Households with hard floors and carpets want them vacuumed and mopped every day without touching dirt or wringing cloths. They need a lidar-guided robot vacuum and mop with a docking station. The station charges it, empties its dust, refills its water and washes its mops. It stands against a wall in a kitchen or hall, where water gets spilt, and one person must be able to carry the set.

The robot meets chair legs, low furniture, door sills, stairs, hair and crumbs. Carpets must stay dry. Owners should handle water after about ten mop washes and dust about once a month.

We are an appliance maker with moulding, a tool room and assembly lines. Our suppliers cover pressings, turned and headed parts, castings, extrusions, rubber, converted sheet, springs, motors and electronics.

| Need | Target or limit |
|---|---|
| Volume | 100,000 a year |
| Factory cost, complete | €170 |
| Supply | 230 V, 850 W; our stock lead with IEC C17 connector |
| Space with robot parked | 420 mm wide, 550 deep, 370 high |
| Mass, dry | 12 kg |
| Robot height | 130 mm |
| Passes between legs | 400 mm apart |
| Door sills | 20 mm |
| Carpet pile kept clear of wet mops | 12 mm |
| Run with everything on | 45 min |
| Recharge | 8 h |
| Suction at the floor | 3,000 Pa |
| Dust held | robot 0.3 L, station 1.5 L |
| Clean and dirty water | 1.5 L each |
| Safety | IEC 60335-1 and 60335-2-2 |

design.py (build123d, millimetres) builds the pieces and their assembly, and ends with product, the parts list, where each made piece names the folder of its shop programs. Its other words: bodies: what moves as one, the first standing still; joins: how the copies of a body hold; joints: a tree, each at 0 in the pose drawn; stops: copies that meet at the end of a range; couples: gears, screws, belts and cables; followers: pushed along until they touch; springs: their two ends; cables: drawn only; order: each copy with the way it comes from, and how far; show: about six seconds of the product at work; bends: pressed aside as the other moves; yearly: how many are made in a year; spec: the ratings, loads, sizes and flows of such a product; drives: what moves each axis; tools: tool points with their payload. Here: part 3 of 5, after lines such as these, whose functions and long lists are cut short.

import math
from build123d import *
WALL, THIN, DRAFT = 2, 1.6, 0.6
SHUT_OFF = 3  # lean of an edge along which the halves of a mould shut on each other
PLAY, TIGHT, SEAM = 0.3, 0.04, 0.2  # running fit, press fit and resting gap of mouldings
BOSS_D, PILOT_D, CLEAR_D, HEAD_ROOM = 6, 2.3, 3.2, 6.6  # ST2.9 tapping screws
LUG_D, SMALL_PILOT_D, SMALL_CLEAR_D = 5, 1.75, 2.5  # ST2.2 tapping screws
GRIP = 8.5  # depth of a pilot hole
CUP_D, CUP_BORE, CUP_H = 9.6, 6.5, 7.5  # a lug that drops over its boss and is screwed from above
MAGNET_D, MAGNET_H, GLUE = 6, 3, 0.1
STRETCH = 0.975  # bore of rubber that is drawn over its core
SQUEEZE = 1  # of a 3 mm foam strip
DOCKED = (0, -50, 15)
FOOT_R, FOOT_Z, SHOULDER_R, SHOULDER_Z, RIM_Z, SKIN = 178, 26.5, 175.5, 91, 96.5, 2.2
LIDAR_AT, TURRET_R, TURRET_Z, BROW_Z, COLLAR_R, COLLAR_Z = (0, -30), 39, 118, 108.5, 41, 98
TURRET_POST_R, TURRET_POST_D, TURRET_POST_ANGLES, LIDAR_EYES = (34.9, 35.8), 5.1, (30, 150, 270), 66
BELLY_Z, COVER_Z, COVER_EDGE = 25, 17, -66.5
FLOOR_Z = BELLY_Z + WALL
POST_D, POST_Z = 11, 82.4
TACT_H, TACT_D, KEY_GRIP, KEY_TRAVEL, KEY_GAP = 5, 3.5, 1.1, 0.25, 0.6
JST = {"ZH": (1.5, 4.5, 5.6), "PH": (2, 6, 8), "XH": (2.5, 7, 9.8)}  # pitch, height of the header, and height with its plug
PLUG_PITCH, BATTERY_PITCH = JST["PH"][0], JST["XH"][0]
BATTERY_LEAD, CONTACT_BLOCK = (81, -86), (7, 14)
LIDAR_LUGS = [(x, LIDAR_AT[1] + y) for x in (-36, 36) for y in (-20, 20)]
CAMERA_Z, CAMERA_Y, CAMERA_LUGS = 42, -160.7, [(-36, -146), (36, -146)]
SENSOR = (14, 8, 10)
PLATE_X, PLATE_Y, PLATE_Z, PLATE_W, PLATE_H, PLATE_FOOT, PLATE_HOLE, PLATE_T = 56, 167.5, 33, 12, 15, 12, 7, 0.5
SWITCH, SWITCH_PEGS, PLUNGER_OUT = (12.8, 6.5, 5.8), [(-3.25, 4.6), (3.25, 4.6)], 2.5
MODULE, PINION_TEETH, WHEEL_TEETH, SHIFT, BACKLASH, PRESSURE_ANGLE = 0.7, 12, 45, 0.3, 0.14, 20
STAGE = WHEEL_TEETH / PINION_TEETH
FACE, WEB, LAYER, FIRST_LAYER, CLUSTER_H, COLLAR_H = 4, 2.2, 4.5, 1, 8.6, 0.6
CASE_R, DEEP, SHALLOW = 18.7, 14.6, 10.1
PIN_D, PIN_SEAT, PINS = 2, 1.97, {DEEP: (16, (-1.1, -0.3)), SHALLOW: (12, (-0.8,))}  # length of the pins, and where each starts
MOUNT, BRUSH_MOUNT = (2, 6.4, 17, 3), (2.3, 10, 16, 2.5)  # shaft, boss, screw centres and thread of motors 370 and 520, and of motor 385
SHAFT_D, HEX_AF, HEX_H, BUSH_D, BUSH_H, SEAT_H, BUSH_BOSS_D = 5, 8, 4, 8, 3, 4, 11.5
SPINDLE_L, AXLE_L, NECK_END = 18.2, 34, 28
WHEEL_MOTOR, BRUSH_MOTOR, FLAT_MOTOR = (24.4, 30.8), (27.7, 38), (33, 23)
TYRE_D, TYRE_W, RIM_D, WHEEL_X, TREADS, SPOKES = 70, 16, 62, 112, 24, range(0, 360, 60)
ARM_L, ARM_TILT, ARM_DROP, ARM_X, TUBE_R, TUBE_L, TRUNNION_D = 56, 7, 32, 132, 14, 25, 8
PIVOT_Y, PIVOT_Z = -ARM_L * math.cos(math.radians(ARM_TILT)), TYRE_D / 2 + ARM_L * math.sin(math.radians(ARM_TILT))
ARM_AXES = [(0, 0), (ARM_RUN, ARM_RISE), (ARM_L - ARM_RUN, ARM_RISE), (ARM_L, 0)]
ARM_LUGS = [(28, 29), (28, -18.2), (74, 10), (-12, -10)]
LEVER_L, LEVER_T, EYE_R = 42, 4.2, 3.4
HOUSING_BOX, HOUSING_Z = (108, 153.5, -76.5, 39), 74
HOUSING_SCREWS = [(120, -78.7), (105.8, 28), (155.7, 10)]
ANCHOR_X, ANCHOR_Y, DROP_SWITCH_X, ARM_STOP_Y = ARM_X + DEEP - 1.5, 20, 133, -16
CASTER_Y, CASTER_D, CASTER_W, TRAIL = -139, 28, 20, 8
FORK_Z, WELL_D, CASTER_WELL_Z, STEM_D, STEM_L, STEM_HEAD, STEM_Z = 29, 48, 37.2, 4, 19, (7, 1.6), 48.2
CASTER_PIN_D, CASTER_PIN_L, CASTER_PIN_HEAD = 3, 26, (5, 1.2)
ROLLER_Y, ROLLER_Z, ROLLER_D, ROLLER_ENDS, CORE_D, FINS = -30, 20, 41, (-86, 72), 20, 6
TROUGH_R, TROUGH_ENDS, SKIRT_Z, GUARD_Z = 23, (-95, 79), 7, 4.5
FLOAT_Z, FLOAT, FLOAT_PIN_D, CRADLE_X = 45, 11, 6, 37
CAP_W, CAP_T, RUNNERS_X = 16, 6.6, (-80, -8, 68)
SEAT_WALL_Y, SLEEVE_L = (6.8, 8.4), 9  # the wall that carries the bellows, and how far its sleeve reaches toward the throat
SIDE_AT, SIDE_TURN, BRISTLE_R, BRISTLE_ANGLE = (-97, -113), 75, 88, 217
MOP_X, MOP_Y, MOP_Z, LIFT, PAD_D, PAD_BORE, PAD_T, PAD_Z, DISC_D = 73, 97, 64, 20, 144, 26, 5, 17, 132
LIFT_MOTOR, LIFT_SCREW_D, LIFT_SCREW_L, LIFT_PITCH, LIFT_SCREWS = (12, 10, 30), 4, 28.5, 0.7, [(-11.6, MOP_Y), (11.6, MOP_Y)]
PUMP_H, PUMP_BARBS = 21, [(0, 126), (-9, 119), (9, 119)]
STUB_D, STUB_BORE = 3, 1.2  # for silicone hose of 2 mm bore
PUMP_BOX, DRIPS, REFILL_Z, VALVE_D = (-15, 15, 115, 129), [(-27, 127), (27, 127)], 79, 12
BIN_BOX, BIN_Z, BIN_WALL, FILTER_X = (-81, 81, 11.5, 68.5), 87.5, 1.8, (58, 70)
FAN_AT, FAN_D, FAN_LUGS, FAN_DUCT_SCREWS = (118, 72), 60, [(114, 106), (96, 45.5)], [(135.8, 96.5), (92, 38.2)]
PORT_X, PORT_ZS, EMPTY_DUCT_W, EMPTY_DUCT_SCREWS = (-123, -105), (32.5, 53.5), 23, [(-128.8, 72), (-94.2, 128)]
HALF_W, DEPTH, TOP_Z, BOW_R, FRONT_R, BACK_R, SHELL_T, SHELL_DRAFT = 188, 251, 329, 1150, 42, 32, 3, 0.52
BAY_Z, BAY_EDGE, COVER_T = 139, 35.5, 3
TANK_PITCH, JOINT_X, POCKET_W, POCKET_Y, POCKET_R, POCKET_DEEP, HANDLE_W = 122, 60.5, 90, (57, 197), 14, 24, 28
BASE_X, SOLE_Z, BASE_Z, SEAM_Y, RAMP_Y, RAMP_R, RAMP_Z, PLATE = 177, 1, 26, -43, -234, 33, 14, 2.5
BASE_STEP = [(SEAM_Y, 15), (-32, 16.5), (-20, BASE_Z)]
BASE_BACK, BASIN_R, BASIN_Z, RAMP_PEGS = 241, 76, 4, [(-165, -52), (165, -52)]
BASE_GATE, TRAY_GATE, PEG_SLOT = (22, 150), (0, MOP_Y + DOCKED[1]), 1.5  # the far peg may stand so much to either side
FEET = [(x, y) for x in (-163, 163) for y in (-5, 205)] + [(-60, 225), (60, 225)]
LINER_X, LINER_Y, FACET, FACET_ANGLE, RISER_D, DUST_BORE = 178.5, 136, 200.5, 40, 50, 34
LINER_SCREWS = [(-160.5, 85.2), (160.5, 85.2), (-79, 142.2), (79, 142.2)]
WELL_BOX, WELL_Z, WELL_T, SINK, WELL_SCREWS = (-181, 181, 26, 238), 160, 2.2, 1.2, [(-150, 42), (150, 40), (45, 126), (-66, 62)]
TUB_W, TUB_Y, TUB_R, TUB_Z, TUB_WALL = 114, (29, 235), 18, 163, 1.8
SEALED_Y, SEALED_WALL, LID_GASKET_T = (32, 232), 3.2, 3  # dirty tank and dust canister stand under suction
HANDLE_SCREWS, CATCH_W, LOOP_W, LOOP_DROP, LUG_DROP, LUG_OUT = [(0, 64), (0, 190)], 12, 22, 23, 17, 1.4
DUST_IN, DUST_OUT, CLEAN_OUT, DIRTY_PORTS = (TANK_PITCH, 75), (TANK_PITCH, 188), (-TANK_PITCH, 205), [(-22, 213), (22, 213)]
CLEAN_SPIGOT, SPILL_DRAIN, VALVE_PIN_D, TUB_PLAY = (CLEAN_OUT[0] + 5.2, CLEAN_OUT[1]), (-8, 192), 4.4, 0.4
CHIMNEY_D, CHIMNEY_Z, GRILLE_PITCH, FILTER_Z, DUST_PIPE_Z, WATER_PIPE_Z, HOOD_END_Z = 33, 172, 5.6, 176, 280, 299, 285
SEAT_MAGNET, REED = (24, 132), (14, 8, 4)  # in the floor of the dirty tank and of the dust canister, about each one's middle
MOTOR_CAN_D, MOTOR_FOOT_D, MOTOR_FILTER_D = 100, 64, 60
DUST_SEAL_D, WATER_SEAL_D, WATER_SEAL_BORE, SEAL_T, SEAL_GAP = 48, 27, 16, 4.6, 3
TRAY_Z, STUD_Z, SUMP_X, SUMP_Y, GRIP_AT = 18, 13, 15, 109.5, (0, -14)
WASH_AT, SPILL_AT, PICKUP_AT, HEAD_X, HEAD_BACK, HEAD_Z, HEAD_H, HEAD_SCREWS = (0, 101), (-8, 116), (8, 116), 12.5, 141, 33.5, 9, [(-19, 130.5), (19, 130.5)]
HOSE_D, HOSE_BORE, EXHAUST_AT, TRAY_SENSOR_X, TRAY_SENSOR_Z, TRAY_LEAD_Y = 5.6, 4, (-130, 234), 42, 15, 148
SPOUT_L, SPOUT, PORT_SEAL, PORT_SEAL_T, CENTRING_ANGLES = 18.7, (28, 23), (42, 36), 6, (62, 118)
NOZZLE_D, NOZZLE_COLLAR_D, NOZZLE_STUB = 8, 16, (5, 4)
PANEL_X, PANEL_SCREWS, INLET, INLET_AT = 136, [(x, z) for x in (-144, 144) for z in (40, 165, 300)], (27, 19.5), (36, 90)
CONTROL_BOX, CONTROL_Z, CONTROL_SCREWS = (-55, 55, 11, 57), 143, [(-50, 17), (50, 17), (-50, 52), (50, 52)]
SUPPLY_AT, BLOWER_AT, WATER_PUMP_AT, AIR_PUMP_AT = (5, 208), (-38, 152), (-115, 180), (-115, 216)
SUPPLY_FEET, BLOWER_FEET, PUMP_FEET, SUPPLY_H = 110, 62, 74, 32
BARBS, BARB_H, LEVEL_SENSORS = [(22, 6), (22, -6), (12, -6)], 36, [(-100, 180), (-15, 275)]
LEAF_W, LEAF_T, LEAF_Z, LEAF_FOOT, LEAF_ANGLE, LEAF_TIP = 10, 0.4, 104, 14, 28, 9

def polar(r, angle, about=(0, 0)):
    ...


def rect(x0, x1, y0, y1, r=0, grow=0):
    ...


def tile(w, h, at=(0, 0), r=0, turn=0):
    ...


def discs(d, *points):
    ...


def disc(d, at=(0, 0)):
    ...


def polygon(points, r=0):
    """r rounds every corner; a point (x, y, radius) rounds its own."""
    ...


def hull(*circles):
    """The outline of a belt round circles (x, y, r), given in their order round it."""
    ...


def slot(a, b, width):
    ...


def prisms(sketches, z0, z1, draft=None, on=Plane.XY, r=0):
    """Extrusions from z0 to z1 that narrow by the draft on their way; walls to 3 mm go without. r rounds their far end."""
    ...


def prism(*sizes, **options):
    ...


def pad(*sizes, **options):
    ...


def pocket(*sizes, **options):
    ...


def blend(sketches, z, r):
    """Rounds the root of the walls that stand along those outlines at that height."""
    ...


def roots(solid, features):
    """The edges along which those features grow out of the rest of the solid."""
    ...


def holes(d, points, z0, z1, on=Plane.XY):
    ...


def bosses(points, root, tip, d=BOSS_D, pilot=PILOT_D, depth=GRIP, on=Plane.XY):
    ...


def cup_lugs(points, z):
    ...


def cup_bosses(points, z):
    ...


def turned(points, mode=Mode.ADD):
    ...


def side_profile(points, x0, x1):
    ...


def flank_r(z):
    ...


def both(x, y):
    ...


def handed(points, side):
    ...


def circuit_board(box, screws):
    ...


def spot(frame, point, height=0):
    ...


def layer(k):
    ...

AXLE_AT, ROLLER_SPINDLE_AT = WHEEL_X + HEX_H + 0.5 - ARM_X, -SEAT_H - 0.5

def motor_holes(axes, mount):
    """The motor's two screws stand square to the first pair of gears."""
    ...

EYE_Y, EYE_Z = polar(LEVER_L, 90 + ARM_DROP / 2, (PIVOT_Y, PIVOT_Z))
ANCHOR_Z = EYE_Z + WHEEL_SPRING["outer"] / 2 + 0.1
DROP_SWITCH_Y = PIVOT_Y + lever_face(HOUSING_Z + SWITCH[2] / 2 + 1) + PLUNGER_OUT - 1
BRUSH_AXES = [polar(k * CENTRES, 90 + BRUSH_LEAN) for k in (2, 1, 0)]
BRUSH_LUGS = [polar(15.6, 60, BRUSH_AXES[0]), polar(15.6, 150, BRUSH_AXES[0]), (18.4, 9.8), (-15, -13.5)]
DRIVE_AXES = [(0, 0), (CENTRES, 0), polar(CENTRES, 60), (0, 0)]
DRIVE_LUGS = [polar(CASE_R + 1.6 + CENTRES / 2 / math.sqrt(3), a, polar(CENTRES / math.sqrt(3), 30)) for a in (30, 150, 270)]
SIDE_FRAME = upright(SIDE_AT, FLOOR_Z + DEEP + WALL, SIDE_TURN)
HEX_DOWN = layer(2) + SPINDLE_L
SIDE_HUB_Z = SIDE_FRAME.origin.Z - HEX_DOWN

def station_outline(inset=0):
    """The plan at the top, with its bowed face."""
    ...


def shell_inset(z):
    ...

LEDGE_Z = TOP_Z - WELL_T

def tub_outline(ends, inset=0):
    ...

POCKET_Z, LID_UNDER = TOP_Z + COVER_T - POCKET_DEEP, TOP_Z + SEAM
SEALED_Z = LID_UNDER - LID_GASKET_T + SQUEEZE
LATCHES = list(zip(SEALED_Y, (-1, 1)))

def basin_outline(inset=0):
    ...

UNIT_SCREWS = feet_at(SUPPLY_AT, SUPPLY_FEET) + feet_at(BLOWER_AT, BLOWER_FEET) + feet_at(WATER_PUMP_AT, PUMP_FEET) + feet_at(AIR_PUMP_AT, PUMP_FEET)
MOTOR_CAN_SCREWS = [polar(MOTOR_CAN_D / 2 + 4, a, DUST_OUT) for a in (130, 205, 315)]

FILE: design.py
def make_base():
    def body(inset):
        plan = rect(-BASE_X, BASE_X, SEAM_Y, BASE_BACK, 0, -inset).face()
        plan = plan.fillet_2d(26 - inset, plan.vertices().group_by(Axis.Y)[-1])
        top = [(y + inset / 2, z - inset) for y, z in BASE_STEP]
        return prism(plan, SOLE_Z, BASE_Z + 1, 1) & side_profile([(SEAM_Y - 5, 0), (SEAM_Y - 5, top[0][1]), *top, (DEPTH, top[2][1]), (DEPTH, 0)], -200, 200)

    with BuildPart() as base:
        add(body(0))
        # Wash basin, bosses, feet, pegs for the ramp and lugs for the shell
        room, basin = body(PLATE).solid(), prism(basin_outline(-PLATE), BASE_Z, BASIN_Z - PLATE, r=1.5 * PLATE)
        room = room.fillet(PLATE / 2, room.edges() - room.faces().sort_by(Axis.Z)[0].edges()) - basin
        under_rim = [edge for edge in room.edges() if min(v.Z for v in edge.vertices()) > BASIN_Z + PLATE and basin.distance_to(edge @ 0.5) < 0.01]
        add(room.solid().fillet(PLATE / 2, under_rim), mode=Mode.SUBTRACT)
        pocket(basin_outline(), BASE_Z, BASIN_Z, r=PLATE / 2)
        pocket(disc(9, TRAY_GATE), BASIN_Z, BASIN_Z - 0.8, 30)  # it clears the scar of the tray's gate
        pad(discs(11.4, *FEET), BASE_Z - PLATE, SOLE_Z + WALL)
        pocket(discs(7.6, *FEET), SOLE_Z + WALL, BASE_Z - PLATE)
        pad(discs(BOSS_D, *UNIT_SCREWS, *HEAD_SCREWS), BASE_Z - PLATE, BASE_Z - GRIP - 1.2)
        holes(PILOT_D, UNIT_SCREWS + HEAD_SCREWS, BASE_Z, BASE_Z - GRIP)
        cup_bosses(LINER_SCREWS + MOTOR_CAN_SCREWS, BASE_Z)
        pad(disc(6, BASE_GATE), BASE_Z, BASE_Z + CUP_H)  # sprue stud
        pad(disc(HOSE_D + 2.8, EXHAUST_AT), BASE_Z, BASE_Z + CUP_H)  # the air pump blows out under the base
        pocket([disc(HOSE_D, EXHAUST_AT), disc(8, (TRAY_SENSOR_X, TRAY_LEAD_Y))], BASE_Z - PLATE, BASE_Z + CUP_H)
        pad([rect(x - 7, x + 7, y - 5.5, SEAM_Y + 1) for x, y in RAMP_PEGS] + [rect(-120, 120, BASE_BACK - 1, DEPTH - 4)], SOLE_Z, SOLE_Z + PLATE)
        fillet(base.edges().filter_by(Axis.X).sort_by_distance((0, BASE_BACK, SOLE_Z + PLATE))[0], PLATE / 2)
        pad([rect(s * (BASE_X - 1), s * (HALF_W - SHELL_T - shell_inset(0) - 0.1), y, y + 20) for s in (1, -1) for y in (60, 190)], SOLE_Z, SOLE_Z + PLATE)
        bosses(RAMP_PEGS, SOLE_Z + PLATE, RAMP_Z - PLATE - 1, 5.8, 2.6, 7)
    return base.part


# ---------------------------------------------------------------- station: inside
PORT_ANGLE = 90 + FACET_ANGLE
RISER_AT = polar(FACET + RISER_D / 2, PORT_ANGLE, DOCKED)
LINER_T, LINER_EDGE = 2.2, 40  # its side walls end there at their foot, behind the edge of the shell
NOZZLE_Z, BEACON_Z = DOCKED[2] + REFILL_Z, DOCKED[2] + FLOOR_Z + 6
LEAF_SCREWS = both(PLATE_X, LEAF_Z - LEAF_FOOT / 2)


def liner_y(z):
    """The bay's rear wall, which leans in by its draft."""
    return LINER_Y - (z - BASE_Z) * math.tan(math.radians(DRAFT))


def bay_outline(out):
    sin, cos = math.sin(math.radians(FACET_ANGLE)), math.cos(math.radians(FACET_ANGLE))
    x, y = LINER_X - LINER_T + out, LINER_Y + out
    right = [(x, -20), (x, DOCKED[1] + (FACET + out - x * sin) / cos), ((FACET + out - (y - DOCKED[1]) * cos) / sin, y)]
    return polygon(right + [(-u, v) for u, v in right[::-1]], 8 + out)


def liner_cores():
    openings = [disc(NOZZLE_D + GLUE, (0, NOZZLE_Z)), tile(SENSOR[0] + GLUE, SENSOR[1] + GLUE, (0, BEACON_Z)), *discs(3, *both(PLATE_X, LEAF_Z - 0.5)), *discs(PILOT_D, *LEAF_SCREWS)]
    ways = [rect(x0, x1, BASE_Z - 1, BASE_Z + 12.2) for x0, x1 in ((BLOWER_AT[0] - 12, BLOWER_AT[0] + 8), (-HEAD_X - 0.5, HEAD_X + 0.5))]  # drying air and wash head
    return prisms(openings + ways, -LINER_Y - 20, 4 - LINER_Y, 0, Plane.XZ)


def riser_outline(inset):
    return slot(RISER_AT, polar(FACET - 10, PORT_ANGLE, DOCKED), RISER_D - 2 * inset)


def liner_room():
    """The bay with two ribs that centre the robot, its mouth, and the dust riser with its port."""
    riser = (riser_outline(LINER_T) - bay_outline(LINER_T - 0.6)).face()
    riser = riser.fillet_2d(2.5, riser.vertices().sort_by_distance(DOCKED)[:2])
    rooms = prisms([bay_outline(0), riser], BASE_Z, BAY_Z - PLATE, r=LINER_T / 2) + prisms(rect(-220, 220, -40, LINER_EDGE), BASE_Z, BAY_Z - PLATE, SHUT_OFF)
    ribs = prisms([tile(36, 3.4, polar(FOOT_R - 0.6 + 18, a, DOCKED), turn=a) for a in CENTRING_ANGLES], BAY_Z, DOCKED[2] + FOOT_Z + 3.5, 0.5)
    bay = (rooms[0] - ribs).solid()
    rooms[0] = bay.fillet(1, roots(bay, ribs))
    port = prisms(tile(24, 26, polar(FACET + 4, PORT_ANGLE, DOCKED), turn=PORT_ANGLE), BASE_Z, DOCKED[2] + PORT_ZS[1] + 3)
    return rooms + port


def make_bay_liner():
    with BuildPart() as liner:
        pad(bay_outline(LINER_T) & station_outline(1.8), BASE_Z, BAY_Z)
        pad(riser_outline(0), BASE_Z, BAY_Z)
        corners = [polar(RISER_D / 2, PORT_ANGLE + a, polar(FACET + LINER_T, PORT_ANGLE, DOCKED)) for a in (90, -90)]
        fillet([liner.edges().sort_by_distance((*corner, (BASE_Z + BAY_Z) / 2))[0] for corner in corners], LINER_T / 2)
        cup_lugs(LINER_SCREWS, BASE_Z)
        pad([rect(x - 3.4, x + 3.4, LINER_Y, LINER_Y + 6) for x, _ in LEAF_SCREWS], BASE_Z, LEAF_Z - 3)
        add(liner_room(), mode=Mode.SUBTRACT)
        holes(DUST_BORE, [RISER_AT], BAY_Z - PLATE, BAY_Z)
        bosses(WELL_SCREWS, BAY_Z, WELL_Z - WELL_T - SINK)
        bosses(CONTROL_SCREWS, BAY_Z, CONTROL_Z, LUG_D, SMALL_PILOT_D, 5.5)
        add(liner_cores(), mode=Mode.SUBTRACT)
    return liner.part


PORT_Z = DOCKED[2] + sum(PORT_ZS) / 2
SPOUT_FACE = Pos(0, PORT_Z, SPOUT_L) * Rot(math.degrees(math.atan2(FOOT_R - SHOULDER_R, SHOULDER_Z - FOOT_Z)) - DRAFT, 0, 0)


def port_bore():
    return prisms(tile(PORT_SEAL[0] - 3.4, PORT_SEAL[1] - 3.4, (0, PORT_Z), 2), 0, SPOUT_L - WALL, 1, r=WALL / 2) + prisms(tile(*SPOUT, (0, PORT_Z), 2), SPOUT_L - WALL, SPOUT_L + 1)


def make_port_spout():
    """Its flange lies at z = 0 on the bay's wall; its face leans as the robot's flank does."""
    with BuildPart() as spout:
        pad(rect(-24, 24, BASE_Z + SEAM, PORT_Z + 22, 1), 0, WALL)
        pad(tile(PORT_SEAL[0] + 0.6, PORT_SEAL[1] + 0.6, (0, PORT_Z), 4), WALL, SPOUT_L + 1, 1)
        add([*port_bore(), SPOUT_FACE * prism(tile(60, 60), 0, 3)], mode=Mode.SUBTRACT)
    return spout.part


def make_port_seal():
    with BuildPart() as seal:
        pad(tile(*PORT_SEAL, r=4), 0, PORT_SEAL_T, 0)
        pocket(tile(*SPOUT, r=2), 0, PORT_SEAL_T, 0)
    return seal.part


def sump_notch():
    return prism(rect(-SUMP_X, SUMP_X, SUMP_Y, DEPTH), BASIN_Z, TRAY_Z, SHUT_OFF)


def make_wash_tray():
    """Gutters carry clean water under both pads; it drains through a comb into the basin's sump. Tipped up by its grip, the tray draws out from under the wash head."""
    centres = both(MOP_X, MOP_Y + DOCKED[1])
    floor = BASIN_Z + THIN
    arms = lambda g: [slot(polar(14, a, c), polar(64, a, c), 9 + 2 * g) for c in centres for a in (90, 210, 330)]
    ends = [tuple(Vector(c) + (Vector(WASH_AT) - Vector(c)).normalized() * 24)[:2] for c in centres]
    gutters = lambda width: [slot(WASH_AT, end, width) for end in ends]
    comb = [(x, SUMP_Y - 1) for x in range(-SUMP_X + 1, SUMP_X, 4)] + [(s * (SUMP_X + 1), SUMP_Y + y) for s in (1, -1) for y in (1.5, 5.5, 9)]
    with BuildPart() as tray:
        pad(basin_outline(0.3), TRAY_Z, BASIN_Z, r=1.5 * THIN)
        pocket(basin_outline(0.3 + THIN), TRAY_Z, floor, r=THIN / 2)
        pad(arms(0), floor, STUD_Z - 1.5, r=1.5 * THIN)
        blend(arms(0), floor, THIN / 2)
        pocket(arms(-THIN), BASIN_Z, STUD_Z - 1.5 - THIN, r=THIN / 2)
        pad(discs(3, *[polar(r, a, c) for c in centres for a in (90, 210, 330) for r in range(16, 64, 9)]), STUD_Z - 1.5, STUD_Z, 15)
        pad(gutters(8.2), floor, TRAY_Z)
        blend(gutters(8.2), floor, THIN / 2)
        pocket(gutters(5), TRAY_Z, floor, r=THIN / 2)
        pocket(discs(PAD_D + 2, *centres), TRAY_Z, STUD_Z)
        add(sump_notch(), mode=Mode.SUBTRACT)
        pad(discs(1.8, *comb), floor, TRAY_Z - 2)
        pad(tile(30, 2.4, GRIP_AT, 1), floor, BASE_Z - 2)
        blend(tile(30, 2.4, GRIP_AT, 1), floor, THIN / 2)
    return tray.part


def head_bores():
    """A socket for each hose, and the bore from it to its opening."""
    sockets = prisms(discs(HOSE_D, *[(x, HEAD_Z) for x, _ in (WASH_AT, SPILL_AT, PICKUP_AT)]), -HEAD_BACK - 2, 10 - HEAD_BACK, on=Plane.XZ)
    return [socket + prism(disc(HOSE_BORE + 0.4, (x, HEAD_Z)), 11 - HEAD_BACK - 2, 2.5 - y, on=Plane.XZ) for socket, (x, y) in zip(sockets, (WASH_AT, SPILL_AT, PICKUP_AT))]


def make_wash_head():
    """It ends three hoses: clean water falls into the tray's gutters, spills from the well into the sump, and its tube sucks the sump dry."""
    under, top = HEAD_Z - HEAD_H / 2, HEAD_Z + HEAD_H / 2
    plan = lambda g: [rect(-HEAD_X, HEAD_X, PICKUP_AT[1] - 4.5, HEAD_BACK, 0, g), slot(WASH_AT, (0, PICKUP_AT[1]), 8.4 + 2 * g)]
    with BuildPart() as head:
        pad(plan(0), BASE_Z, top)
        pocket(plan(-THIN), BASE_Z, under)
        pad([rect(math.copysign(HEAD_X - 1, x), x * 1.22, y - 4.5, y + 4.5, 2) for x, y in HEAD_SCREWS], BASE_Z, BASE_Z + WALL)
        holes(CLEAR_D, HEAD_SCREWS, BASE_Z, BASE_Z + WALL)
        pad(disc(HOSE_BORE + 3.6, PICKUP_AT), under, BASIN_Z + 1.5)
        pocket(disc(HOSE_BORE, PICKUP_AT), BASIN_Z + 1.5, HEAD_Z)
        pocket(discs(HOSE_BORE - 1, WASH_AT, SPILL_AT), under, HEAD_Z)
        add(head_bores(), mode=Mode.SUBTRACT)
    return head.part


def make_contact_leaf():
    """Its foot lies at y = 0 on the bay's wall and hangs from z = 0."""
    with BuildPart() as leaf:
        with BuildSketch(Plane.YZ):
            with BuildLine():
                FilletPolyline(*LEAF_PATH, radius=LEAF_BEND + LEAF_T / 2)
            trace(line_width=LEAF_T)
        extrude(amount=LEAF_W / 2, both=True)
        holes(CLEAR_D, [(0, -LEAF_FOOT / 2)], -1, 1, Plane.XZ)
    return leaf.part


LEAF_BEND = 2
LEAF_PRELOAD = 6  # degrees that the free leaf stands further out
LEAF_REACH = liner_y(LEAF_Z) - DOCKED[1] - PLATE_Y + 0.8
LEAF_NOSE = (-LEAF_REACH, -LEAF_FOOT - (LEAF_REACH - LEAF_T / 2) / math.tan(math.radians(LEAF_ANGLE)))
LEAF_PATH = [(-LEAF_T / 2, 0), (-LEAF_T / 2, -LEAF_FOOT), LEAF_NOSE, polar(LEAF_TIP, LEAF_ANGLE - 90, LEAF_NOSE)]
WELL_GATE = (0, 140)
WATER_PORTS = [CLEAN_OUT, *DIRTY_PORTS]


def dust_duct_outline(grow=0):
    return slot(RISER_AT, DUST_IN, RISER_D + 2 * grow)


def centring_ribs():
    top, knee = WELL_Z + 22, TUB_Z + 8
    ribs = [tile(14, 2, (s * TANK_PITCH / 2, y)) for s in (1, -1) for y in (75, 190)] + [rect(s * 174, s * WELL_BOX[1], y - 1, y + 1) for s in (1, -1) for y in (75, 190)]
    ribs += [rect(k * TANK_PITCH - 1, k * TANK_PITCH + 1, end, end + way * 11) for k in (-1, 0, 1) for end, way in zip(WELL_BOX[2:], (1, -1))]
    funnels = []
    for k, ends in ((-1, TUB_Y), (0, SEALED_Y), (1, SEALED_Y)):
        inset = (LID_UNDER - knee) * math.tan(math.radians(DRAFT)) - TUB_PLAY
        seat = lambda grow: Pos(k * TANK_PITCH, 0) * tub_outline(ends, inset - grow)
        funnels += [prism(seat(0), knee, WELL_Z - 1), prism(seat((top + 1 - knee) * math.tan(math.radians(12))), top + 1, knee, 12)]
    return [rib - funnels for rib in prisms(ribs, WELL_Z, top)]


def make_well():
    under, spigots = WELL_Z - WELL_T, [CLEAN_SPIGOT, SPILL_DRAIN, *DIRTY_PORTS]
    with BuildPart() as well:
        pad(station_outline(SHELL_T - 1.1), LEDGE_Z, TOP_Z)
        pad(rect(*WELL_BOX, 20 + WELL_T, WELL_T), LEDGE_Z, under, r=1.5 * WELL_T)
        blend(rect(*WELL_BOX, 20 + WELL_T, WELL_T), LEDGE_Z, THIN / 2)
        pocket(rect(*WELL_BOX, 20), TOP_Z, WELL_Z, r=WELL_T / 2)
        # Dividing ribs, open at their ends so that every spill finds the drain, and ribs that funnel each container onto its ports
        pad([rect(x - 1, x + 1, WELL_BOX[2] + 12, WELL_BOX[3] - 12) for x in (-TANK_PITCH / 2, TANK_PITCH / 2)], WELL_Z, WELL_Z + 22)
        add(centring_ribs())
        floor = well.edges().filter_by_position(Axis.Z, WELL_Z - 0.01, WELL_Z + 0.01)
        fillet([edge for edge in floor if abs(abs((edge @ 0.5).X) - TANK_PITCH / 2) < 8], THIN / 2)
        pad(disc(VALVE_PIN_D, CLEAN_OUT), WELL_Z, TUB_Z + 4, 4)  # it opens the tank's valve
        pad([tile(2, 150, (k * TANK_PITCH + dx, 131)) for k in (-1, 0, 1) for dx in (-38, 38)], WELL_Z, TUB_Z)
        add(prism(dust_duct_outline(-WALL - 0.1), under, under - 2) - prism(dust_duct_outline(-WALL - 1.5), under, under - 2))
        pad(discs(HOSE_D + 2.8, *spigots), under, under - 12)
        pad(disc(6, WELL_GATE), under, under - 12)  # sprue stud
        pocket(discs(HOSE_D, *spigots), WELL_Z, under - 12)
        pad(discs(13, *WELL_SCREWS), under, under - SINK)
        pocket(discs(9, *WELL_SCREWS), WELL_Z, WELL_Z - SINK)
        holes(CLEAR_D, WELL_SCREWS, under - SINK, WELL_Z)
        # Chimneys keep spilt water out of the dust ports; a grille keeps fingers out of the motor's
        pad(discs(CHIMNEY_D, DUST_IN, DUST_OUT), WELL_Z, CHIMNEY_Z)
        pocket(discs(CHIMNEY_D - 3, DUST_IN, DUST_OUT), under, CHIMNEY_Z)
        bars = [tile(THIN, CHIMNEY_D, (DUST_OUT[0] + k * GRILLE_PITCH, DUST_OUT[1])) & disc(CHIMNEY_D - 2, DUST_OUT) for k in range(-2, 3)]
        pad(bars, CHIMNEY_Z - 3, CHIMNEY_Z)
    return well.part


DUCT_FLOOR_Z = BAY_Z + SEAL_GAP


def make_dust_duct():
    with BuildPart() as duct:
        pad(dust_duct_outline(), WELL_Z - WELL_T, DUCT_FLOOR_Z)
        pocket(dust_duct_outline(-WALL), WELL_Z - WELL_T, DUCT_FLOOR_Z + WALL, r=WALL / 2)
        holes(DUST_BORE, [RISER_AT], DUCT_FLOOR_Z, DUCT_FLOOR_Z + WALL)
    return duct.part


def foam_ring(outer, bore):
    with BuildPart() as ring:
        pad(disc(outer), 0, SEAL_T, 0)
        holes(bore, [(0, 0)], 0, SEAL_T)
    return ring.part


def make_dust_seal():
    return foam_ring(DUST_SEAL_D, DUST_BORE)


def make_refill_seal():
    """A soft cone on the nozzle's stub, which finds the funnel of the robot's valve and plugs into it."""
    stub_d, stub_l = NOZZLE_STUB
    with BuildPart() as seal:
        turned([(stub_d / 2 * STRETCH, 0), (6, 0), (6, 1.5), (4.5, 1.5), (2.85, 6.5), (2.8, 10.8), (2.1, 11.8), (1.3, 11.8), (1.4, stub_l), (stub_d / 2 * STRETCH - 0.05, stub_l)])
    return seal.part


def make_water_seal():
    return foam_ring(WATER_SEAL_D, WATER_SEAL_BORE)


def tub(ends, wall, rim):
    pad(tub_outline(ends), rim, TUB_Z, r=1.5 * wall)
    pocket(tub_outline(ends, wall), rim, TUB_Z + wall, r=wall / 2)


def sealed_tub():
    tub(SEALED_Y, SEALED_WALL, SEALED_Z)
    pad([rect(-CATCH_W / 2, CATCH_W / 2, y - way, y + way * LUG_OUT) for y, way in LATCHES], SEALED_Z, LID_UNDER - LUG_DROP)
    pad(disc(MAGNET_D + 3.6, SEAT_MAGNET), TUB_Z + SEALED_WALL, TUB_Z + MAGNET_H + WALL)
    holes(MAGNET_D + GLUE, [SEAT_MAGNET], TUB_Z, TUB_Z + MAGNET_H)


def standpipes(points, bore, top):
    pad(discs(bore + 2 * TUB_WALL, *points), TUB_Z + TUB_WALL, top)
    pocket(discs(bore, *points), TUB_Z, top)


def make_clean_tank():
    with BuildPart() as tank:
        tub(TUB_Y, TUB_WALL, LID_UNDER)
        chamfer(tank.faces().sort_by(Axis.Z)[-1].inner_wires()[0].edges(), 0.5)  # it leads the lid's plug in, and clears its root
        pad(disc(16, (0, CLEAN_OUT[1])), TUB_Z + TUB_WALL, TUB_Z + 4)
        holes(12 + GLUE, [(0, CLEAN_OUT[1])], TUB_Z, TUB_Z + 4)
    return tank.part


def make_dirty_tank():
    with BuildPart() as tank:
        sealed_tub()
        standpipes(DIRTY_PORTS, 11, WATER_PIPE_Z)
    return tank.part


def make_dust_canister():
    outlet, floor = (0, DUST_OUT[1]), TUB_Z + SEALED_WALL
    with BuildPart() as canister:
        sealed_tub()
        standpipes([(0, DUST_IN[1])], DUST_BORE, DUST_PIPE_Z)  # it ends high in the bag, so that no dirt falls back
        # The outlet stands over the well's chimney; the filter lies above it on ribs, inside a ring
        standpipes([outlet], DUST_BORE, CHIMNEY_Z + 1)
        add(prism(disc(MOTOR_FILTER_D + 2.6, outlet), floor, FILTER_Z + 4) - prism(disc(MOTOR_FILTER_D * STRETCH, outlet), FILTER_Z + 4, floor))
        pad([tile(12.6, THIN, polar(23.8, a, outlet), turn=a) for a in range(0, 360, 60)], floor, FILTER_Z)
    return canister.part


def make_motor_filter():
    with BuildPart() as foam:
        pad(disc(MOTOR_FILTER_D), 0, 6, 0)
    return foam.part


def can_notches():
    """The exhaust, and the way of the motor's leads."""
    return [prism(rect(-25.5, 11.5, 30, 55), BASE_Z, BASE_Z + 60, SHUT_OFF), prism(rect(-55, -30, -5, 5), BASE_Z, BASE_Z + 26, SHUT_OFF)]


def make_motor_can():
    screws = [(x - DUST_OUT[0], y - DUST_OUT[1]) for x, y in MOTOR_CAN_SCREWS]
    top = WELL_Z - WELL_T - SEAL_GAP
    with BuildPart() as can:
        pad(disc(MOTOR_CAN_D), BASE_Z, top, r=1.5 * WALL)
        cup_lugs(screws, BASE_Z)
        pocket(disc(MOTOR_CAN_D - 2 * WALL), BASE_Z, top - WALL, r=WALL / 2)
        add(can_notches(), mode=Mode.SUBTRACT)
        holes(DUST_BORE, [(0, 0)], top - WALL, top)
    return can.part


def make_motor_cradle():
    with BuildPart() as cradle:
        pad(disc(MOTOR_FOOT_D + 10), 0, 16)
        pocket(disc(MOTOR_FOOT_D * STRETCH), 16, 6, 0)
        holes(MOTOR_FOOT_D - 14, [(0, 0)], 0, 6)
        pad([tile(12, 6, polar(41.6, a), turn=a) for a in (-140, -50, 50, 140)], 0, 6)
        pad(rect(-MOTOR_CAN_D / 2, -MOTOR_FOOT_D / 2 - 3, -3.9, 3.9), 0, 6)  # key in the can's slot
    return cradle.part


def make_control_board():
    return circuit_board(CONTROL_BOX, CONTROL_SCREWS)


# ---------------------------------------------------------------- bought parts
def pan_screw(d, length, head_d, head_h, point):
    with BuildPart() as screw:
        tip = [(0.1 * d, -length), (d / 2, 0.8 * d - length)] if point else [(0.4 * d, -length), (d / 2, 0.12 * d - length)]
        turned([(0, -length), *tip, (d / 2, 0), (head_d / 2, 0), (head_d / 2, 0.55 * head_h), (0.32 * head_d, head_h), (0, head_h)])
        pocket([tile(0.5 * head_d, 0.12 * head_d), tile(0.12 * head_d, 0.5 * head_d)], head_h, 0.4 * head_h)
    return screw.part


def make_screw():
    return pan_screw(2.9, 9.5, 5.5, 2.4, True)


def make_short_screw():
    return pan_screw(2.9, 6.5, 5.5, 2.4, True)


def make_small_screw():
    return pan_screw(2.2, 6.5, 4.2, 1.8, True)


def make_motor_screw():
    return pan_screw(3, 5, 5.6, 2.4, False)


def make_brush_motor_screw():
    return pan_screw(2.5, 5, 5, 2.1, False)


def washer(d, bore, thickness):
    with BuildPart() as part:
        pad(disc(d), 0, thickness)
        holes(bore, [(0, 0)], 0, thickness)
    return part.part


def rod(d, length, bore=0):
    with BuildPart() as part:
        pad(disc(d), 0, length, 0)
        chamfer(part.edges().filter_by(GeomType.CIRCLE), min(0.1 * d, 0.2))
        if bore:
            holes(bore, [(0, 0)], 0, length)
    return part.part


def block(w, d, h, r=0):
    with BuildPart() as part:
        pad(tile(w, d, r=r), 0, h, 0)
    return part.part


MOTOR_SHAFT_L = WALL + FIRST_LAYER + FACE


def flat_motor_tabs():
    d, length = FLAT_MOTOR
    return [(x, -d / 2, 3 - length) for x in (-3, 3)]


def motor_can(d, length, mount=MOUNT, encoder=False, side_tabs=False):
    """The front face lies at z = 0, the can below it."""
    with BuildPart() as can:
        pad(disc(d), -length, 0, 0)
        chamfer(can.edges().group_by(Axis.Z)[-1], 0.6)
        pad(disc(mount[1]), 0, 1.5)
        if side_tabs:
            pad([disc(2, (x, z)) for x, _, z in flat_motor_tabs()], d / 2 - 1, d / 2 + 3, 0, Plane.XZ)
        else:
            pad(disc(d - 4) if encoder else discs(2, (0, 7), (0, -7)), -length, -length - 3)
        holes(mount[0] + 0.06, [(0, 0)], 3 - length, 1.5)
        holes(mount[3], both(mount[2] / 2, 0), -4, 0)
    return can.part


def motor_shaft(length, mount=MOUNT):
    with BuildPart() as shaft:
        pad(disc(mount[0]), 3.1 - length, MOTOR_SHAFT_L, 0)
        chamfer(shaft.edges().group_by(Axis.Z)[-1], 0.2)
    return shaft.part


def make_lift_motor():
    with BuildPart() as motor:
        pad(tile(*LIFT_MOTOR[:2]), 0, LIFT_MOTOR[2], 0)
        holes(3.06, [(0, 0)], LIFT_MOTOR[2] - 6, LIFT_MOTOR[2])
    return motor.part


def make_lift_screw():
    with BuildPart() as screw:
        pad(disc(3), -5.9, 0.5, 0)
        pad(disc(LIFT_SCREW_D), 0.5, LIFT_SCREW_L, 0)
    return screw.part


def make_lift_nut():
    with BuildPart() as nut:
        pad(disc(5), -6, 0, 0)
        holes(LIFT_SCREW_D, [(0, 0)], -6, 0)
    return nut.part


def make_lidar_base():
    with BuildPart() as base:
        pad(disc(68), 70, 87, 0)
        pad(hull((0, 0, 26), (-48, 0, 13)), 78, 87, 0)  # belt cover
        pad(disc(24, (-48, 0)), 58, 78, 0)  # motor
        lugs = [(x - LIDAR_AT[0], y - LIDAR_AT[1]) for x, y in LIDAR_LUGS]
        pad([slot((0.6 * x, 0.6 * y), (x, y), 8) for x, y in lugs], POST_Z - WALL, POST_Z)
        pocket(discs(BOSS_D + 1, *lugs), POST_Z, 88, 0)
        holes(CLEAR_D, lugs, 70, POST_Z)
        holes(30.1, [(0, 0)], 78, 87)
    return base.part


def make_lidar_head():
    with BuildPart() as head:
        pad(disc(30), 78.1, 88, 0)
        pad(disc(62), 88, 114, 0)
        chamfer(head.edges().group_by(Axis.Z)[-1], 1)
        pocket(slot((-5, 103.5), (5, 103.5), 7), 25, 32, 0, Plane.XZ)
        pocket(disc(7, (0, 103.5)), 25, 32, 0, Plane.XZ.rotated((0, 0, -LIDAR_EYES)))
    return head.part


def make_camera():
    with BuildPart() as camera:
        pad(rect(-29, 29, CAMERA_Y, CAMERA_Y + 12, 1), CAMERA_Z, CAMERA_Z + 36, 0)
        pad([slot((0.7 * x, y - 7), (x, y), 7) for x, y in CAMERA_LUGS], CAMERA_Z, CAMERA_Z + WALL)
        holes(CLEAR_D, CAMERA_LUGS, CAMERA_Z, CAMERA_Z + WALL)
        pad([tile(18, 22, (0, 58), 4), *discs(4, (-22, 58), (22, 58))], -CAMERA_Y, 0.6 - CAMERA_Y, on=Plane.XZ)
        pad(disc(13, (0, 55)), 0.6 - CAMERA_Y, 1.6 - CAMERA_Y, on=Plane.XZ)
        pocket([disc(7, (0, 55)), *discs(3, (-6, 66), (6, 66))], 1.6 - CAMERA_Y, -1 - CAMERA_Y, on=Plane.XZ)
    return camera.part


def make_switch():
    with BuildPart() as switch:
        pad(rect(-SWITCH[0] / 2, SWITCH[0] / 2, 0, SWITCH[1]), 0, SWITCH[2], 0)
        holes(2, SWITCH_PEGS, 0, SWITCH[2])
        holes(2.1, [(0, SWITCH[2] / 2)], 0, -4.6, Plane.XZ)
    return switch.part


def make_plunger():
    """The tip of the switch's short lever"""
    with BuildPart() as plunger:
        pad(disc(2, (0, SWITCH[2] / 2)), -3, PLUNGER_OUT, 0, Plane.XZ)
    return plunger.part


def make_tact_switch():
    with BuildPart() as switch:
        pad(tile(6, 6), 0, 3.5, 0)
        holes(TACT_D + 0.06, [(0, 0)], 2 - KEY_TRAVEL, 3.5)
    return switch.part


def make_tact_plunger():
    with BuildPart() as plunger:
        pad(disc(TACT_D), 2, TACT_H)
    return plunger.part


def socket(series, ways):
    """A JST header with its keyed plug, standing on the board."""
    pitch, height, mated = JST[series]
    with BuildPart() as header:
        pad(tile(pitch * (ways + 0.95), 2.25 * pitch), 0, height, 0)
        pad([tile(pitch * (ways + 0.4), 1.7 * pitch), tile(pitch * (ways - 1), pitch / 2, (0, 0.85 * pitch))], height, mated)
    return header.part


def side_socket(ways):
    """A JST PH side-entry header with its keyed plug, which points along -y."""
    with BuildPart() as header:
        pad(tile(PLUG_PITCH * ways + 1.9, 7.6), 0, 4.8, 0)
        pad(tile(PLUG_PITCH * ways + 0.8, 2, (0, -4.8)), 0.6, 4.2, 0)
    return header.part


def make_fan():
    lugs = [(x - FAN_AT[0], y - FAN_AT[1]) for x, y in FAN_LUGS]
    with BuildPart() as fan:
        pad([disc(FAN_D), tile(26, 22, polar(20, -22), turn=-22)], 0, 21, 0)
        pad(disc(42), 21, 33, 0)
        pad([slot((0.7 * x, 0.7 * y), (x, y), 7) for x, y in lugs], 0, WALL)
        pocket([disc(FAN_D - 4), tile(28, 18, polar(21, -22), turn=-22)], WALL, 19, 0)
        holes(30, [(0, 0)], 0, WALL)
        holes(3.06, [(0, 0)], 19, 30)
        holes(CLEAR_D, lugs, 0, WALL)
    return fan.part


def make_impeller():
    with BuildPart() as impeller:
        pad(disc(48), 15, 17)
        pad([tile(15, 1, polar(16, a), turn=a + 35) for a in range(0, 360, 40)], 4, 15, 0)
        pad(disc(3), 17, 29.9, 0)
    return impeller.part


def make_battery_contacts():
    """The sprung pins end at z = 0 on the pads of the pack, which finds no contact the wrong way round."""
    w, d = CONTACT_BLOCK
    with BuildPart() as contacts:
        pad(discs(1.5, *[(0, k * BATTERY_PITCH) for k in range(-2, 3)]), 0, 1)
        pad(tile(w + 1.6, d + 2, r=2), 1, WALL)
        pad(tile(w, d, r=2), WALL, 5)
    return contacts.part


def make_filter():
    """Only its 3 mm edge is foam, which is squeezed against the bin's walls, floor and lid"""
    inset, lean = BIN_WALL - SQUEEZE, (BIN_Z - FLOOR_Z) * math.tan(math.radians(DRAFT))
    y0, y1, z0, z1 = BIN_BOX[2] + inset, BIN_BOX[3] - inset, FLOOR_Z + inset, BIN_Z + SQUEEZE
    with BuildPart() as cassette:
        add(side_profile([(y0 + lean, z0, BIN_WALL / 2 + SQUEEZE), (y1 - lean, z0, BIN_WALL / 2 + SQUEEZE), (y1, z1), (y0, z1)], *FILTER_X))
    return cassette.part


def make_mop_pump():
    with BuildPart() as pump:
        pad(rect(*PUMP_BOX), 0, 16, 0)
        pad(discs(2.4, *PUMP_BARBS), 16, PUMP_H, 0)
    return pump.part


def make_refill_valve():
    with BuildPart() as valve:
        funnel = [(STUB_BORE / 2, -9), (2.4, -9), (2.4, -5), (VALVE_D / 2 - 1, 0)]
        turned([*funnel, (VALVE_D / 2, 0), (VALVE_D / 2, -2.7), (7, -2.7), (7, -4), (VALVE_D / 2, -4), (VALVE_D / 2, -12), (STUB_D / 2, -12), (STUB_D / 2, -18), (STUB_BORE / 2, -18)])
    return valve.part


NOZZLE_Y, NOZZLE_END = DOCKED[1] + flank_r(REFILL_Z) + SEAL_GAP + PLAY, LINER_Y + LINER_T + 11.4


def make_refill_nozzle():
    collar, end = NOZZLE_Y - liner_y(NOZZLE_Z) + 0.1, NOZZLE_Y - NOZZLE_END
    with BuildPart() as nozzle:
        stub = [(1.5, NOZZLE_STUB[1]), (NOZZLE_STUB[0] / 2, NOZZLE_STUB[1]), (NOZZLE_STUB[0] / 2, 0)]
        turned([*stub, (NOZZLE_COLLAR_D / 2, 0), (NOZZLE_COLLAR_D / 2, collar), (NOZZLE_D / 2, collar), (NOZZLE_D / 2, end + 6), (2.2, end + 6), (2.2, end), (1.5, end)])
    return nozzle.part


def make_float_valve():
    """It sits on the suction pipe's end at z = 0, and its float shuts the pipe when the tank is full."""
    with BuildPart() as valve:
        turned([(6.05, -8), (10, -8), (10, 16), (3, 16), (3, 0), (6.05, 0)])
    return valve.part


def make_dust_motor():
    with BuildPart() as motor:
        turned([(0, 0), (MOTOR_FOOT_D / 2, 0), (MOTOR_FOOT_D / 2, 72), (45, 76), (45, 112), (38, 117.8), (16, 117.8), (16, 108), (0, 108)])
    return motor.part


def footed(span, body_w, body_d, height, r=2):
    with BuildPart() as unit:
        pad(tile(span + 8, 12, r=3), 0, WALL)
        pad(tile(body_w, body_d, r=r), 0, height, 0)
        holes(CLEAR_D, both(span / 2, 0), 0, WALL)
    return unit.part


def station_pump(barbs):
    with BuildPart() as pump:
        pad([tile(PUMP_FEET + 8, 12, r=3), tile(40, 20)], 0, WALL)
        pad(disc(27, (0, 15)), -28, 28, 0, Plane.YZ)
        pad(discs(4, *barbs), 24, BARB_H, 0)
        holes(CLEAR_D, both(PUMP_FEET / 2, 0), 0, WALL)
    return pump.part


def make_blower():
    with BuildPart() as blower:
        pad(tile(BLOWER_FEET + 8, 12, r=3), 0, WALL)
        pad(disc(50, (0, 26)), -8, 8, 0, Plane.XZ)
        pad(rect(-12, 8, -13.4, 8), 0, 12, 0)
        holes(26, [(0, 28)], -8, -3, Plane.XZ)
        pocket(rect(-10.5, 6.5, 1.5, 10.5), 13.4, 4, 0, Plane.XZ)
        holes(CLEAR_D, both(BLOWER_FEET / 2, 0), 0, WALL)
    return blower.part


def make_mains_inlet():
    with BuildPart() as inlet:
        pad(tile(*INLET, r=2), 0, 18, 0)
        pad([tile(INLET[0] + 4, INLET[1] + 3, r=2), slot((-20, 0), (20, 0), 10)], 0, -WALL)
        holes(CLEAR_D, both(20, 0), 0, -WALL)
        pocket(polygon([(-12, -8), (12, -8), (12, 3), (7, 8), (-7, 8), (-12, 3)], 1), -WALL, 15, 0)  # IEC 60320 C18
        pad([tile(2, 4, p) for p in both(7, -2)], 15, 2, 0)
    return inlet.part


def make_dust_bag():
    with BuildPart() as bag:
        pad(rect(-48, 48, 42, 222, 16), TUB_Z + 22, POCKET_Z - 8, 0)
        pocket(rect(-47, 47, 43, 221, 15), TUB_Z + 24, POCKET_Z - 9, 0)
        holes((DUST_BORE + 2 * TUB_WALL - 0.5) * STRETCH, [(0, DUST_IN[1])], TUB_Z + 22, TUB_Z + 24)
    return bag.part


def make_foot():
    with BuildPart() as foot:
        turned([(0, 0), (5, 0), (4.2, -3), (0, -3)])
    return foot.part


# ---------------------------------------------------------------- how it goes together
PLACES, BODIES, JOINS, JOINTS, COUPLES, STOPS, FOLLOWERS, SPRINGS, DRIVES = {}, {"station": []}, [], [], [], [], [], [], []
ROBOT = Pos(*DOCKED)
UP, DOWN, FRONT, BACK, LEFT, RIGHT = (Vector(v) for v in ((0, 0, 1), (0, 0, -1), (0, -1, 0), (0, 1, 0), (1, 0, 0), (-1, 0, 0)))
FLIP = Rot(180, 0, 0)


def place(name, body, at=Pos()):
    PLACES.setdefault(name, []).append(at)
    BODIES.setdefault(body, []).append(f"{name}-{len(PLACES[name])}")
    return BODIES[body][-1]


def fit(name, body="robot", at=Pos()):
    return place(name, body, ROBOT * at)


def at_height(points, z, turn=Pos()):
    return [Pos(*p, z) * turn for p in points]


def docked(*point):
    return list(Vector(*point) + Vector(DOCKED))


def join(how, host, *guests):
    JOINS.extend([guest, host, how] for guest in guests)


def put(copies, way=None, travel=40, **more):
    return {"put": [copies] if isinstance(copies, str) else list(copies), **({"from": list(way), "travel": travel} if way else {}), **more}


def group(name, steps, way=None, travel=40, **more):
    return [{"group": name, "steps": steps}, put(f"@{name}", way, travel, **more)]

def joint(name, kind, on, at, axis, moves=None, **more):
    JOINTS.append({"name": name, "type": kind, "on": on, "moves": moves or name, "at": list(at), "axis": list(axis), **more})


def stops(name, *ends):
    STOPS.extend({"joint": name, "at": at, "between": [a, b]} for at, a, b in ends)


def gear_train(name, body, frame, axes, motor, shaft, depth, **rating):
    """Places motor, gears and shaft of one drive, whose output turns as the body of that name."""
    on = lambda point, height, turn=0: frame.location * Pos(*point, height) * Rot(0, 0, turn)
    heading = lambda a, b: math.degrees(math.atan2(b[1] - a[1], b[0] - a[0]))
    bodies = [f"{name} motor", *(f"{name} gear {k}" for k in range(1, len(axes) - 1)), name]
    square = heading(axes[0], axes[1]) + 90
    mount, screw, pinion, pin = (MOUNT, "Motor screw", "Pinion", "Gear pin") if depth == DEEP else (BRUSH_MOUNT, "Brush motor screw", "Roller pinion", "Short gear pin")
    parts = {"can": fit(motor, body, on(axes[0], -WALL, square)), "rotor": fit(f"{motor} shaft", bodies[0], on(axes[0], -WALL)),
             "screws": [fit(screw, body, on(p, 0)) for p in motor_holes(axes, mount)],  # with a thread-locking patch
             "pins": [fit(pin, body, on(p, start)) for p, start in zip(axes[1:-1], PINS[depth][1])]}
    gears, turn = [fit(pinion, bodies[0], on(axes[0], FIRST_LAYER - 0.4))], 0
    for k, kind in enumerate(["Acetal cluster", "Nylon cluster"][:len(axes) - 2] + ["Output gear"]):
        toward = heading(axes[k], axes[k + 1])
        turn = toward + 180 + 180 / WHEEL_TEETH + (toward - turn) / STAGE
        gears.append(fit(kind, bodies[k + 1], on(axes[k + 1], layer(k), turn)))
        COUPLES.append({"follows": bodies[k], "drive": bodies[k + 1], "ratio": -STAGE, "between": gears[-2:]})
    for moving, point in zip(bodies[::-1], axes[::-1]):
        joint(moving, "hinge", body, docked(*spot(frame, point)), frame.z_dir if frame.z_dir.X >= 0 else -frame.z_dir)
    parts |= {"gears": gears, "shaft": fit(shaft[0], name, on(axes[-1], shaft[1]) * shaft[2]), "on": on, "way": frame.z_dir}
    join("press", parts["rotor"], gears[0])
    join("press", parts["shaft"], gears[-1])
    DRIVES.append({"joint": name, "by": [parts["can"], parts["rotor"]], **rating})
    return parts


def motor_steps(t):
    return [put([t["can"], t["rotor"]], -t["way"], 45), put(t["screws"], t["way"], 25), put(t["gears"][0], t["way"], 25)]


def open_case_steps(t, body, case, lid, axes, lugs, depth):
    way = t["way"]
    bushes = [fit(kind, body, t["on"](axes[-1], z)) for kind, z in (("Bush", -SEAT_H), ("Small bush", depth))]
    screws = [fit("Small screw", body, t["on"](p, depth + WALL)) for p in lugs]
    join("press", case, bushes[0], *t["pins"])
    join("press", lid, bushes[1])
    return [put(case), put(bushes[0], -way, 30), *motor_steps(t), put(t["pins"], way, 25), *(put(g, way, 25) for g in t["gears"][1:]),
            *group(f"{body} lid", [put(lid), put(bushes[1], -way, 15)], way, 15), put(screws, way, 15)]


def drive_case_steps(t, body):
    case = fit("Drive case", body, t["on"]((0, 0), 0))
    bushes = [fit("Bush", body, t["on"]((0, 0), z)) for z in (DEEP, NECK_END - BUSH_H)]
    join("press", case, *bushes, *t["pins"])
    t["lid screws"] = [fit("Small screw", body, t["on"](p, -WALL) * FLIP) for p in DRIVE_LUGS]
    return [put(case), put(bushes[0], UP, 25), put(bushes[1], DOWN, 15), put(t["pins"], UP, 25), put(t["shaft"], DOWN, 25), *(put(g, UP, 25) for g in t["gears"][:0:-1])]


def switch(name, at, pressed_by):
    body, plunger = fit("Microswitch", "robot", at), fit("Microswitch plunger", name, at)
    joint(name, "slide", "robot", docked(*(at * Pos(0, 0, SWITCH[2] / 2)).position), BACK, range=[0, 1.5])
    FOLLOWERS.append({"joint": name, "between": [plunger, pressed_by], "toward": -1})
    return [body, plunger]


def screws_up(points, kind="Screw", z=BELLY_Z):
    return [fit(kind, "robot", at) for at in at_height(points, z, FLIP)]


def screws_down(points, z, kind="Screw"):
    return [fit(kind, "robot", at) for at in at_height(points, z)]


ALONG_Y = Rot(-90, 0, 0)
TRAVEL, LID_LIFT, LIFT_TURN, CUP_TOP = 420, 80, 360 * LIFT / LIFT_PITCH, FLOOR_Z + CUP_H + WALL
CHASSIS = fit("Chassis")
joint("travel", "slide", "station", docked(0, 0, TYRE_D / 2), FRONT, "robot", range=[0, TRAVEL], lifts_off=True, comes_out=True)


def wheel_module(side, hand):
    name, arm, out = f"{hand} wheel", f"{hand} arm", LEFT * side
    frame = Plane((side * ARM_X, PIVOT_Y, PIVOT_Z), x_dir=(0, *polar(1, -ARM_TILT)), z_dir=out)
    axes = handed(ARM_AXES, side)
    joint(arm, "hinge", "robot", docked(*frame.origin), RIGHT, range=[0, ARM_DROP], after={"travel": TRAVEL}, lifted=True)
    case, lid = (fit(f"{hand.title()} arm {n}", arm, frame.location) for n in ("case", "lid"))
    t = gear_train(name, arm, frame, axes, "Wheel motor", ("Axle", AXLE_AT, Pos()), DEEP, rated=0.15, peak=0.8, speed=500)
    hub, tyre = (fit(n, name, t["on"](axes[-1], WHEEL_X - ARM_X)) for n in ("Wheel hub", "Tyre"))
    housing = fit(f"{hand.title()} wheel housing")
    join("press", hub, t["shaft"], tyre)
    steps = open_case_steps(t, arm, case, lid, axes, handed(ARM_LUGS, side), DEEP) + group(name, [put(hub), put(tyre, -out, 20)], -out, 30) + [put(t["shaft"], -out, 45)]
    x = side * ANCHOR_X
    spring = fit("Wheel spring", "robot", Pos(x, EYE_Y + EYE_R, EYE_Z) * ALONG_Y)  # its hooks, in the lever's eye and round the post under the washer, are left undrawn
    SPRINGS.append({"copy": spring, "from": [arm, docked(x, EYE_Y, EYE_Z)], "to": ["robot", docked(x, ANCHOR_Y, EYE_Z)]})
    stops(arm, (0, case, housing), (ARM_DROP, case, housing))
    drop = switch(f"{hand} drop switch", Pos(side * DROP_SWITCH_X, DROP_SWITCH_Y, HOUSING_Z), case)
    join("glue", housing, drop[0])
    keeper, anchor = fit("Washer", "robot", Pos(x, ANCHOR_Y, ANCHOR_Z)), screws_down([(x, ANCHOR_Y)], ANCHOR_Z + 0.5, "Short screw")
    steps += [put(housing, Vector(0, *polar(1, 90 + ARM_DROP / 2)), 70, turn={"at": docked(*frame.origin), "axis": list(LEFT), "angle": ARM_DROP / 2}),
              put(drop, UP, 15), put(spring, UP, 15), put(keeper, UP, 15), put(anchor, UP, 15)]
    return [*group(f"{hand} wheel module", steps, UP, 90), put(screws_up([(side * u, v) for u, v in HOUSING_SCREWS]), DOWN, 15)]


def caster():
    at = Pos(0, CASTER_Y, 0)
    axle_at = at * Pos(0, -TRAIL, CASTER_D / 2) * Rot(0, 90, 0)
    fork, stem = fit("Caster fork", "caster", at), fit("Caster stem", "caster", at * Pos(0, 0, STEM_Z) * FLIP)
    pin, wheel = fit("Caster pin", "caster", axle_at * Pos(0, 0, -CASTER_PIN_L / 2)), fit("Caster wheel", "caster wheel", axle_at)
    joint("caster", "hinge", "robot", docked(0, CASTER_Y, FORK_Z), UP)
    joint("caster wheel", "hinge", "caster", docked(*axle_at.position), LEFT)
    join("press", fork, stem, pin)
    return [*group("caster", [put(fork), put(wheel, DOWN, 30), put(pin, RIGHT, 40)], DOWN, 40), put(stem, UP, 25)]


def brush_module():
    frame = Plane((TROUGH_ENDS[1] + WALL, ROLLER_Y, ROLLER_Z), x_dir=BACK, z_dir=LEFT)
    along = lambda x, turn=Pos(): frame.location * Pos(0, 0, x - frame.origin.X) * turn
    joint("brush float", "hinge", "robot", docked(0, 0, FLOAT_Z), RIGHT, "brush", range=[0, FLOAT])
    housing, guard = fit("Brush housing", "brush"), fit("Brush guard", "brush")
    case, lid = (fit(f"Brush gear {n}", "brush", frame.location) for n in ("case", "lid"))
    bellows = fit("Bellows", "robot", Pos(0, SEAT_WALL_Y[1], FLOOR_Z) * Rot(DRAFT, 0, 0) * Pos(0, 0, -FLOOR_Z) * Plane((0, 0, 0), x_dir=RIGHT, z_dir=BACK).location)
    t = gear_train("roller", "brush", frame, BRUSH_AXES, "Brush motor", ("Roller spindle", ROLLER_SPINDLE_AT, Pos()), SHALLOW, rated=0.06, peak=0.3, speed=6600)
    x0, x1 = ROLLER_ENDS
    tube, fins, idle = (fit(n, "roller", along(x0)) for n in ("Roller tube", "Roller fins", "Idle plug"))
    drive, stub = fit("Drive plug", "roller", along(x1, FLIP)), fit("Roller pin", "roller", along(x0 - 7.2))
    cap, bush = fit("Roller cap", "brush", along(TROUGH_ENDS[0])), fit("Bush", "brush", along(TROUGH_ENDS[0] + CAP_T - BUSH_H))
    join("weld", housing, case)
    join("glue", CHASSIS, bellows)
    lip = fit("Squeegee", "brush", Plane.YZ.location * Pos(0, 0, x0))
    join("snap", housing, guard)
    join("glue", guard, lip)
    join("press", tube, fins)
    join("glue", tube, idle, drive)
    join("glue", idle, stub)
    join("press", cap, bush)
    stops("brush float", (0, housing, CHASSIS), (FLOAT, housing, CHASSIS))
    gearbox = open_case_steps(t, "brush", case, lid, BRUSH_AXES, BRUSH_LUGS, SHALLOW) + [put(t["shaft"], RIGHT, 30)]
    roller = [put(tube), put(fins, LEFT, 165), put(drive, LEFT, 15), put(idle, RIGHT, 15), put(stub, RIGHT, 20), *group("roller cap", [put(cap), put(bush, LEFT, 10)], RIGHT, 12)]
    unit = [put(housing), *group("roller drive", gearbox, LEFT, 45)]
    unit_in = [*group("brush unit", unit, UP, 90, turn={"at": docked(0, 0, FLOAT_Z), "axis": list(RIGHT), "angle": 3}), put(bellows, BACK, 15)]
    return unit_in, [*group("roller", roller, path=[[-4.4, 0, 0], [0, 0, -45]]), *group("guard", [put(guard), put(lip, DOWN, 10)], DOWN, 40)]


def magnet_hub(name, piece, at):
    hub, magnet = fit(piece, name, at), fit("Magnet", name, at * Pos(0, 0, -HEX_H - MAGNET_H))
    join("glue", hub, magnet)
    return hub, magnet


DRIVE_SPINDLE = ("Spindle", HEX_DOWN, FLIP)


def side_brush():
    t = gear_train("side brush", "robot", SIDE_FRAME, DRIVE_AXES, "Flat motor", (*DRIVE_SPINDLE[:2], Rot(0, 0, SIDE_TURN - BRISTLE_ANGLE) * FLIP), DEEP, rated=0.15, peak=0.6, speed=1020)
    lid = fit("Side drive lid", "robot", SIDE_FRAME.location)
    brush, magnet = magnet_hub("side brush", "Side brush", Pos(*SIDE_AT, SIDE_HUB_Z) * Rot(0, 0, BRISTLE_ANGLE))
    tufts = [fit("Bristle tuft", "side brush", Pos(*SIDE_AT, SIDE_HUB_Z) * Rot(0, 0, BRISTLE_ANGLE + a)) for a in (0, 120, 240)]
    join("magnet", t["shaft"], magnet)
    join("glue", brush, *tufts)
    steps = drive_case_steps(t, "robot") + group("side motor", [put(lid), *motor_steps(t)], UP, 20) + [put(t["lid screws"], UP, 15)]
    feet = screws_up([tuple(spot(SIDE_FRAME, p))[:2] for p in DRIVE_LUGS[1:]], "Small screw")
    return [*group("side drive", steps, UP, 70), put(feet, DOWN, 15)], group("side brush", [put(brush), put(magnet, UP, 15), put(tufts, UP, 15)], DOWN, 20)
